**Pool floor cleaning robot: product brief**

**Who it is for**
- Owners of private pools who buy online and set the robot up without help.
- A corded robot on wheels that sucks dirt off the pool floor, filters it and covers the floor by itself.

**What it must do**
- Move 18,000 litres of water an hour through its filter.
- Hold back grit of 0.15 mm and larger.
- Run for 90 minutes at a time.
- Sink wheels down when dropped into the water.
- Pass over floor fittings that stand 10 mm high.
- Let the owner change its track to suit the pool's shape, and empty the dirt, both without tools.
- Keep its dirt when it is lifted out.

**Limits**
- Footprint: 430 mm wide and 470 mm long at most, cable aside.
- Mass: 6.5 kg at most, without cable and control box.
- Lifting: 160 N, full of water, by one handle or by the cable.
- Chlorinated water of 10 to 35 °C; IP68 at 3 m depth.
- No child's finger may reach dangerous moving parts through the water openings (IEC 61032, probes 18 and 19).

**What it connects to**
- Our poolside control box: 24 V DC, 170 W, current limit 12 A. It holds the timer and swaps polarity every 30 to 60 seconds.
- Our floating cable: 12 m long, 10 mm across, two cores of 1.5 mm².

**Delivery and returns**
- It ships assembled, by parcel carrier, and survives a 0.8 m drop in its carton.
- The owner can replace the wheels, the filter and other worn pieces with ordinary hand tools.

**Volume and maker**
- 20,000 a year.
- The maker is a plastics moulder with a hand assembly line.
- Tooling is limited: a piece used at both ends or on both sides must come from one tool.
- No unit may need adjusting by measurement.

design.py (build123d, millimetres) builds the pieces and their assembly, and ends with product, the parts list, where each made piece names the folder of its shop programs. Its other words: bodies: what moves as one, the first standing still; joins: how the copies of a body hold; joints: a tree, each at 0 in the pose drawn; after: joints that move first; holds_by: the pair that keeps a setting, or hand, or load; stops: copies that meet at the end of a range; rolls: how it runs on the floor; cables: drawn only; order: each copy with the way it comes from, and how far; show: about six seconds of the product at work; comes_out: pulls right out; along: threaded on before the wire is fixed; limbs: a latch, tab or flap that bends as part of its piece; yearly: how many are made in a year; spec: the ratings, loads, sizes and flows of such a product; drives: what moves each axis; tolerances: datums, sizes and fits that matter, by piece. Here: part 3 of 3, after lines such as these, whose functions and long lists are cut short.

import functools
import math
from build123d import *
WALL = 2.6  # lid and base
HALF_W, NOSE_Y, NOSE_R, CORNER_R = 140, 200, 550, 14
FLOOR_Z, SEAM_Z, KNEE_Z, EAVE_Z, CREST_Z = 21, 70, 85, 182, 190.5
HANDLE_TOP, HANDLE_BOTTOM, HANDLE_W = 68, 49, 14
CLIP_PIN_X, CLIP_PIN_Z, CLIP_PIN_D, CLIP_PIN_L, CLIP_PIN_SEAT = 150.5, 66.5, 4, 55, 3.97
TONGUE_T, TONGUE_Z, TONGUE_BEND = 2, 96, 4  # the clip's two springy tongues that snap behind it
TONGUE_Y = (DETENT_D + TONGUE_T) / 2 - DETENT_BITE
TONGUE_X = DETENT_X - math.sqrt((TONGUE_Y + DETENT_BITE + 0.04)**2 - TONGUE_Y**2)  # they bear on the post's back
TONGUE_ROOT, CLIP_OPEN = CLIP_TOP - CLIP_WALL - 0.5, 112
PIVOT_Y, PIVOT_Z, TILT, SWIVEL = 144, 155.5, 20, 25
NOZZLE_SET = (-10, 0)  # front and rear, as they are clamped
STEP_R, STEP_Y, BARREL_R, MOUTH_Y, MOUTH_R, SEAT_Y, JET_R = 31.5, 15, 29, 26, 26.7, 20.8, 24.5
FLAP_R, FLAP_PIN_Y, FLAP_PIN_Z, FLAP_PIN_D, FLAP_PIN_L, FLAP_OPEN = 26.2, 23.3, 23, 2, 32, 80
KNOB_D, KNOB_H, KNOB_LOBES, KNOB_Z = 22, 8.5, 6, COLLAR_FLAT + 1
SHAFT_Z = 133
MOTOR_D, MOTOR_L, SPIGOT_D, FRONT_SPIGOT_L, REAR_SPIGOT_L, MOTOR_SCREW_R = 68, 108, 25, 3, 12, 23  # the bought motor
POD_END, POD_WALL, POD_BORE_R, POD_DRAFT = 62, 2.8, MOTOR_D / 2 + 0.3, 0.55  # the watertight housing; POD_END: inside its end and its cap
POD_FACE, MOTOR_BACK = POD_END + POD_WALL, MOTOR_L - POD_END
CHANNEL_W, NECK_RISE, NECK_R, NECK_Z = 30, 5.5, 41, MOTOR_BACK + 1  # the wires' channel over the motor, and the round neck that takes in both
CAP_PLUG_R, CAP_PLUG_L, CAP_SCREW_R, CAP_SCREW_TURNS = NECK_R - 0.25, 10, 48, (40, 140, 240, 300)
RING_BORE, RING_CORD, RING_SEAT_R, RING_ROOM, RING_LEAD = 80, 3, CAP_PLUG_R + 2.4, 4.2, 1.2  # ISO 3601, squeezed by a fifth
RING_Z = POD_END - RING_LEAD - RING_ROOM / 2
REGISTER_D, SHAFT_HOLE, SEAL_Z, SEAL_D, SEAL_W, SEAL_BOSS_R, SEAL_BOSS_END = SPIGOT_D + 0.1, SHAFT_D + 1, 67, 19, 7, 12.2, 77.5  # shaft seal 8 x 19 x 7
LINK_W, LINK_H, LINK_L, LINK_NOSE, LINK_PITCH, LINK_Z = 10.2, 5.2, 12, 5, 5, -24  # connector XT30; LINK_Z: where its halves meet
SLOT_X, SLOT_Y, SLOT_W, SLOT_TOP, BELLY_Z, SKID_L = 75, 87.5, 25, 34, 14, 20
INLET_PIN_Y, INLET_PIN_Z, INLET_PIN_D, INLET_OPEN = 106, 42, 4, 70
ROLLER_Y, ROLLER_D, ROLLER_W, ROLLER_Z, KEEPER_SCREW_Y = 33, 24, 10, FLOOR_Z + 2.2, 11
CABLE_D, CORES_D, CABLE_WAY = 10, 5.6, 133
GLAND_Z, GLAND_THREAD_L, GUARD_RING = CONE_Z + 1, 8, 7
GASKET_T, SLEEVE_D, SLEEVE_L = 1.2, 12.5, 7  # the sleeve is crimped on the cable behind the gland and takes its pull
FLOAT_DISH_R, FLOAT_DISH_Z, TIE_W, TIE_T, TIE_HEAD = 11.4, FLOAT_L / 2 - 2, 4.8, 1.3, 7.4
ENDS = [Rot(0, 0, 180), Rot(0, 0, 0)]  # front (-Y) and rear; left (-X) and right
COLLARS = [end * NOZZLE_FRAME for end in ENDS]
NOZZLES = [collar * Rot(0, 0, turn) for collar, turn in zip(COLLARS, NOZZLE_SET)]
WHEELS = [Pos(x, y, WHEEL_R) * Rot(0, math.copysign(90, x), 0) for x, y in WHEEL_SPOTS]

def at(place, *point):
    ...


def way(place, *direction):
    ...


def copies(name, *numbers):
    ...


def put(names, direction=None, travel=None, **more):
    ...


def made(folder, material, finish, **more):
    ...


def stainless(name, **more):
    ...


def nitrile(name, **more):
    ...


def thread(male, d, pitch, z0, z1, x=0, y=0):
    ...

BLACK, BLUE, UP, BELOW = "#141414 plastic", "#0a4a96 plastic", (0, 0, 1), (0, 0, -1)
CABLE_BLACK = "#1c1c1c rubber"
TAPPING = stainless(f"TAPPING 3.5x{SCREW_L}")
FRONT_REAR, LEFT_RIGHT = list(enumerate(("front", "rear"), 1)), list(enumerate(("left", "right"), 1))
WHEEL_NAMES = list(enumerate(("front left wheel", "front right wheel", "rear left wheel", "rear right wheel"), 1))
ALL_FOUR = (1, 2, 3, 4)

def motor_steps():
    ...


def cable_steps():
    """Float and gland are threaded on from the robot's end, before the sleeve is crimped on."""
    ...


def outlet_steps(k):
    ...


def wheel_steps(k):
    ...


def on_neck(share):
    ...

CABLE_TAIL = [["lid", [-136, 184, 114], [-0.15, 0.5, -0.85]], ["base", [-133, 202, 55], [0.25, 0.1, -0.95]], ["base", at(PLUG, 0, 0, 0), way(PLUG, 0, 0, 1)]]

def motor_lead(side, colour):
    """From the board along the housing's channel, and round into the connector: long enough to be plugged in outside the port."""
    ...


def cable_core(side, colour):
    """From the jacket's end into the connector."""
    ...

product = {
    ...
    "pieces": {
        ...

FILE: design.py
        "Saddle screw": TAPPING,
        "Buoyancy block": made("buoyancy_block", "foam", "white foam"),  # expanded PP of 60 g/l
        "Motor cover": made("motor_cover", "PP", "light grey plastic"),
        "Cover screw": TAPPING,
        "Cable gland": {"bought": "cable gland M16 x 1.5 with spiral guard, IP68", "material": "PA6", "finish": BLACK, "grams": 15, "threads": [thread(True, 16, 1.5, 0, -GLAND_THREAD_L)]},
        "Gland gasket": nitrile(f"gland sealing washer M16, 16 x 22 x {GASKET_T}, NBR", grams=0.3),
        "Anchor sleeve": stainless(f"crimp sleeve {SLEEVE_D} x {SLEEVE_L} for a cable of {CABLE_D}, stainless", grams=2.5),
        "Floating cable": {"bought": "floating cable 2 x 1.5 mm2, aramid strain member, foamed jacket with a solid skin, 10 across", "material": "rubber", "finish": CABLE_BLACK, "grams": 22},
        "Float shell": made("float_shell", "ABS", BLACK),
        "Cable tie": {"bought": f"cable tie {TIE_W} wide, cut to length", "material": "PA6", "finish": "#b9bcc4 plastic", "grams": 0.5},
        "Supply plug": {"bought": "plug with screw collar, 2 poles, 24 V 16 A", "material": "PA6", "finish": BLACK, "grams": 22},
    },
    "bodies": {
        "base": ["Base-1"],
        "lid": [*[f"{name}-1" for name in ("Lid", "Motor housing", "Motor cap", "Cap O-ring", "Motor stator", "Suppression board", "Motor connector", "Cable connector", "Motor cover",
                                           "Cable gland", "Gland gasket", "Anchor sleeve", "Floating cable")],
                *[c for name in ("Outlet duct", "Nozzle pivot", "Knob washer", "Shaft seal", "Motor screw", "Screw O-ring", "Board screw", "Propeller shroud", "Motor saddle", "Motor pad", "Buoyancy block", "Float shell", "Cable tie") for c in copies(name, 1, 2)],
                *[c for name in ("Duct screw", "Cap screw", "Shroud screw", "Saddle screw", "Cover screw") for c in copies(name, *ALL_FOUR)]],
        "pump": ["Motor armature-1", *[c for name in ("Drive pin", "Propeller", "Propeller washer", "Propeller nut") for c in copies(name, 1, 2)]],
        **{name: [f"Wheel-{k}", f"Tyre-{k}", f"Hub cap-{k}", *copies("Wheel bush", 2 * k - 1, 2 * k)] for k, name in WHEEL_NAMES},
        **{f"{side} clip": [f"Side clip-{k}", f"Clip pin-{k}"] for k, side in LEFT_RIGHT},
        **{f"{end} nozzle": [f"Nozzle-{k}", f"Knob nut-{k}", f"Flap pin-{k}"] for k, end in FRONT_REAR},
        **{f"{end} knob": [f"Locking knob-{k}", f"Knob stud-{k}"] for k, end in FRONT_REAR},
        **{f"{end} outlet flap": [f"Outlet flap-{k}"] for k, end in FRONT_REAR},
        **{f"{end} inlet flap": [f"Inlet flap-{k}"] for k, end in FRONT_REAR},
        **{f"{end} roller": [f"Anti-collision roller-{k}"] for k, end in FRONT_REAR},
    },
    "joins": [
        *[[f"Tyre-{k}", f"Wheel-{k}", "press"] for k in ALL_FOUR],  # stretched on, over the rim's ridge
        *[[f"Hub cap-{k}", f"Wheel-{k}", "snap"] for k in ALL_FOUR],
        *[[f"Wheel bush-{k}", f"Wheel-{(k + 1) // 2}", "press"] for k in range(1, 9)],
        *[[f"{a}-{k}", f"{b}-{k}", how] for k in (1, 2) for a, b, how in (
            ("Clip pin", "Side clip", "press"), ("Flap pin", "Nozzle", "press"), ("Nozzle pivot", "Outlet duct", "press"), ("Locking knob", "Knob stud", "overmould"),
            ("Nozzle", "Knob nut", "stake"), ("Motor pad", "Motor saddle", "glue"))],
        *[[f"{a}-{k}", f"{b}-1", how] for k in (1, 2) for a, b, how in (
            ("Ballast", "Base", "glue"), ("Ballast cover", "Base", "weld"), ("Buoyancy block", "Lid", "glue"), ("Bag end", "Filter bag", "sew"), ("Bag end", "Bag frame", "sew"),
            ("Drive pin", "Motor armature", "press"), ("Cable tie", "Floating cable", "tie"))],
        ["Cap O-ring-1", "Motor cap-1", "press"],  # stretched onto its plug
        ["Shaft seal-1", "Motor housing-1", "press"],
        ["Shaft seal-2", "Motor cap-1", "press"],
        ["Cable connector-1", "Motor connector-1", "press"],  # their contacts grip
        ["Anchor sleeve-1", "Floating cable-1", "crimp"],  # over the strain member, which is folded back on the jacket
        ["Filter bag-1", "Bag frame-1", "sew"],
        ["Bag frame-1", "Base-1", "rests"],  # the shut lid's ribs keep it down
        ["Float shell-1", "Float shell-2", "weld"],
        ["Cable gland-1", "Floating cable-1", "clamp"],  # its cap nut draws fingers and seal shut round the jacket; they are drawn as one piece
    ],
    "joints": [
        {"name": "lid lift", "type": "slide", "on": "base", "moves": "lid", "at": [0, 0, SEAM_Z], "axis": [0, 0, 1], "range": [0, 60], "comes_out": True, "holds_by": "hand", "after": {"left clip": CLIP_OPEN, "right clip": CLIP_OPEN}},
        {"name": "pump", "type": "hinge", "on": "lid", "moves": "pump", "at": [0, 0, SHAFT_Z], "axis": [0, 1, 0]},
        *[{"name": name, "type": "hinge", "on": "base", "moves": name, "at": at(WHEELS[k - 1], 0, 0, 5), "axis": [1, 0, 0]} for k, name in WHEEL_NAMES],
        *[{"name": f"{side} clip", "type": "hinge", "on": "base", "moves": f"{side} clip", "at": at(ENDS[k - 1], CLIP_PIN_X, 0, CLIP_PIN_Z), "axis": way(ENDS[k - 1], 0, 1, 0), "range": [0, CLIP_OPEN],
           "after": {f"{side} tongue {j}": TONGUE_BEND for j in (1, 2)}, "holds_by": [f"Side clip-{k}", "Lid-1"]} for k, side in LEFT_RIGHT],  # its tongues catch behind the lid's post
        *[{"name": f"{end} nozzle", "type": "hinge", "on": "lid", "moves": f"{end} nozzle", "at": at(NOZZLES[k - 1], 0, 0, 0), "axis": way(NOZZLES[k - 1], 0, 0, 1), "range": [turn - NOZZLE_SET[k - 1] for turn in (-SWIVEL, SWIVEL)],
           "after": {f"{end} knob": 180}, "holds_by": [f"Nozzle-{k}", f"Outlet duct-{k}"]} for k, end in FRONT_REAR],  # the knob draws the ball's flat up against the collar
        *[{"name": f"{end} knob", "type": "screw", "on": f"{end} nozzle", "moves": f"{end} knob", "at": at(NOZZLES[k - 1], 0, 0, KNOB_Z), "axis": way(NOZZLES[k - 1], 0, 0, 1), "pitch": 0.8,
           "range": [0, 3060], "comes_out": True} for k, end in FRONT_REAR],
        *[{"name": f"{end} outlet flap", "type": "hinge", "on": f"{end} nozzle", "moves": f"{end} outlet flap", "at": at(NOZZLES[k - 1], 0, FLAP_PIN_Y, FLAP_PIN_Z), "axis": way(NOZZLES[k - 1], 1, 0, 0),
           "range": [0, FLAP_OPEN], "holds_by": "load"} for k, end in FRONT_REAR],
        *[{"name": f"{end} inlet flap", "type": "hinge", "on": "base", "moves": f"{end} inlet flap", "at": at(ENDS[k - 1], 0, INLET_PIN_Y, INLET_PIN_Z), "axis": way(ENDS[k - 1], -1, 0, 0),
           "range": [0, INLET_OPEN], "holds_by": "load"} for k, end in FRONT_REAR],
        *[{"name": f"{end} roller", "type": "hinge", "on": "base", "moves": f"{end} roller", "at": at(ENDS[k - 1], 0, ROLLER_Y, ROLLER_Z), "axis": [1, 0, 0]} for k, end in FRONT_REAR],
    ],

    "limbs": [{"name": f"{side} tongue {j}", "of": f"Side clip-{k}", "box": [[TONGUE_X - 16, min(0.5 * s, 5 * s), TONGUE_Z - 1], [TONGUE_X + 3, max(0.5 * s, 5 * s), TONGUE_ROOT]],
               "at": at(ENDS[k - 1], TONGUE_X, s * TONGUE_Y, TONGUE_ROOT), "axis": way(ENDS[k - 1], s, 0, 0), "range": [0, TONGUE_BEND]} for k, side in LEFT_RIGHT for j, s in ((1, -1), (2, 1))],
    "stops": [
        *[{"joint": f"{side} clip", "at": CLIP_OPEN, "between": [f"Side clip-{k}", "Base-1"]} for k, side in LEFT_RIGHT],
        *[{"joint": f"{end} nozzle", "at": turn - NOZZLE_SET[k - 1], "between": [f"Nozzle-{k}", f"Outlet duct-{k}"]} for k, end in FRONT_REAR for turn in (-SWIVEL, SWIVEL)],
        *[{"joint": f"{end} outlet flap", "at": turn, "between": [f"Outlet flap-{k}", f"Nozzle-{k}"]} for k, end in FRONT_REAR for turn in (0, FLAP_OPEN)],
        *[{"joint": f"{end} inlet flap", "at": turn, "between": [f"Inlet flap-{k}", "Base-1"]} for k, end in FRONT_REAR for turn in (0, INLET_OPEN)],
    ],
    "drives": [{"joint": "pump", "by": ["Motor stator-1", "Motor armature-1"], "rated": 0.4, "peak": 0.7, "speed": 18000, "brake": False}],  # the peak is that of the control box's limit of 12 A
    "rolls": {"along": [0, 1, 0], "wheels": [[name, f"Tyre-{k}"] for k, name in WHEEL_NAMES]},
    # One rail: 24 V DC, 7.1 A, reversed every 30 to 60 s by the control box on the pool's edge, which also holds the fuse, the current limit, the timer and the stop button.
    # Pump motor: supply plug, floating cable 2 x 1.5 mm2 into the dry housing, connector, two leads, suppression board, the motor's two solder pins. It has no brake, encoder or sensor.
    # The floating cable is 12 m long; its first half metre is drawn
    "cables": [
        {"d": CORES_D, "finish": CABLE_BLACK, "through": [*[on_neck(k / 16) for k in range(17)], *CABLE_TAIL]},  # the two twisted cores
        {"d": CABLE_D, "finish": CABLE_BLACK, "through": [on_neck(1), *CABLE_TAIL]},  # their jacket, where it hangs free
        cable_core(1, "red rubber"), cable_core(-1, "black rubber"), motor_lead(-1, "red rubber"), motor_lead(1, "black rubber"),
    ],
    "order": [
        put("Base-1"),
        *[put(f"Axle-{k}", (1, 0, 0), 340) for k in (1, 2)],
        put(copies("Axle clamp", *ALL_FOUR), UP, 20), put(copies("Clamp screw", *range(1, 9)), UP, 20),
        put(copies("Ballast", 1, 2), UP, 55), put(copies("Ballast cover", 1, 2), UP, 40),
        put(copies("Inlet flap", 1, 2), UP, 45), put(copies("Flap keeper", *ALL_FOUR), UP, 40), put(copies("Flap keeper screw", *ALL_FOUR), UP, 50),
        put(copies("Brush strip", 1, 2), BELOW, 15), put(copies("Brush screw", *ALL_FOUR), BELOW, 30),
        put(copies("Anti-collision roller", 1, 2), BELOW, 15), put("Roller keeper-1", BELOW, 15), put(copies("Keeper screw", 1, 2), BELOW, 20),
        put(copies("Drain flap", 1, 2), BELOW, 15), put(copies("Drain washer", *ALL_FOUR), BELOW, 15), put(copies("Drain screw", *ALL_FOUR), BELOW, 20),
        {"group": "filter", "steps": [put("Bag frame-1"), put(copies("Bag end", 1, 2), UP, 10), put("Filter bag-1", UP, 60)]}, put("@filter", UP, 20),
        *motor_steps(), *cable_steps(),
        *outlet_steps(1), *outlet_steps(2),
        *[{"group": f"knob {k}", "steps": [put(f"Knob stud-{k}"), put(f"Locking knob-{k}", way(NOZZLES[k - 1], 0, 0, 1), 10)]} for k in (1, 2)],  # done in the knob's mould
        *[{"group": f"saddle {k}", "steps": [put(f"Motor saddle-{k}"), put(f"Motor pad-{k}", UP, 65)]} for k in (1, 2)],
        {"group": "top", "steps": [
            put("Lid-1"),
            *[put(f"@outlet {k}", path=[way(COLLARS[k - 1], 0, -31, 0), [0, 0, -130]]) for k in (1, 2)], put(copies("Duct screw", *ALL_FOUR), BELOW, 20),
            *[put(name, way(NOZZLES[k - 1], 0, 0, 1), 18) for k in (1, 2) for name in (f"Knob washer-{k}", f"@knob {k}")],
            put("@motor", BELOW, 120), *[put(f"@saddle {k}", BELOW, 100) for k in (1, 2)], put(copies("Saddle screw", *ALL_FOUR), BELOW, 45),
            put(copies("Buoyancy block", 1, 2), BELOW, 105), put("Motor cover-1", BELOW, 80), put(copies("Cover screw", *ALL_FOUR), BELOW, 20),
            # The connector's halves are plugged together above the port and fed in; the gland's body is screwed down, and its nut tightened last
            put("Cable connector-1", path=[[0, -LINK_Z - 0.4, 0], [0, 0, 35]]), put("@cable", UP, 20)]},
        put("@top", UP, 70),
        *[step for k in (1, 2) for step in (put(f"Side clip-{k}", (2 * k - 3, 0, 0), 50), put(f"Clip pin-{k}", (0, 1, 0), 65))],
        *[step for k in ALL_FOUR for step in wheel_steps(k)],
        put("Supply plug-1", (0, 1, 0), 30),
    ],
    "show": [
        {"move": {"pump": -360, "rear outlet flap": FLAP_OPEN, "front inlet flap": 60, "rear inlet flap": 60}, "seconds": 0.6},
        {"move": {"pump": -2520, "roll": -260}, "seconds": 1.8, "steady": True},
        {"move": {"rear outlet flap": 0, "front knob": 180}, "seconds": 0.5},
        {"move": {"front nozzle": SWIVEL - NOZZLE_SET[0]}, "seconds": 0.5},
        {"move": {"pump": -2160, "front knob": 0, "front outlet flap": FLAP_OPEN}, "seconds": 0.6},
        {"move": {"pump": 0, "roll": 0}, "seconds": 1.8, "steady": True},
        {"move": {"front outlet flap": 0, "front inlet flap": 0, "rear inlet flap": 0}, "seconds": 0.5},
    ],
    "tolerances": {  # one core pin forms both the register and the seal's seat, and keeps them in line
        "Motor housing": {"datums": [[MOTOR_SCREW_R, 0, -POD_END], [0, REGISTER_D / 2, -POD_END - 2]], "features": [
            {"at": [0, REGISTER_D / 2, -POD_END - 2], "size": [-0.08, 0.08]}, {"at": [0, SEAL_D / 2, -SEAL_Z - SEAL_W / 2], "size": [-0.07, 0.07], "position": 0.15, "ra": 1.6},
            {"at": [0, NECK_RISE + RING_SEAT_R, RING_Z], "size": [-0.15, 0.15], "ra": 0.8}, {"at": [0, NECK_RISE - NECK_R, POD_END - CAP_PLUG_L], "size": [-0.15, 0.15]}]},
        "Motor cap": {"datums": [[0, NECK_RISE + RING_SEAT_R + 1.5, POD_END], [0, REGISTER_D / 2, MOTOR_BACK + REAR_SPIGOT_L - 1]], "features": [
            {"at": [0, REGISTER_D / 2, MOTOR_BACK + REAR_SPIGOT_L - 1], "size": [-0.08, 0.08]}, {"at": [0, SEAL_D / 2, SEAL_Z + SEAL_W / 2], "size": [-0.07, 0.07], "position": 0.15, "ra": 1.6},
            {"at": [0, NECK_RISE + CAP_PLUG_R, RING_Z], "size": [-0.15, 0.15], "ra": 0.8}]},
    },
    "spec": {"grams": 5900, "size": [388, 420, None], "volts": 24, "watts": 170, "ip": 68, "depth_m": 3, "celsius": [10, 35], "rpm": 3000,
             "loads": [{"on": "Base-1", "newtons": 160, "way": [0, 0, 1], "at": [0, HANDLE_W / 2 - NOSE_Y, HANDLE_TOP - WALL]},  # lifted out by one handle, full of water
                       {"on": "Cable gland-1", "newtons": 160, "way": [0, 0, 1], "at": [0, 0, GLAND_Z]}],  # or by its cable
             "flows": [{"of": "water", "bar": 0.1, "in": at(ENDS[k - 1], 0, SLOT_Y, BELLY_Z + 3), "out": at(NOZZLES[k - 1], 0, SEAT_Y - 3, 0),
                        "open": {f"{end} inlet flap": INLET_OPEN, f"{end} outlet flap": FLAP_OPEN}} for k, end in FRONT_REAR]},
}
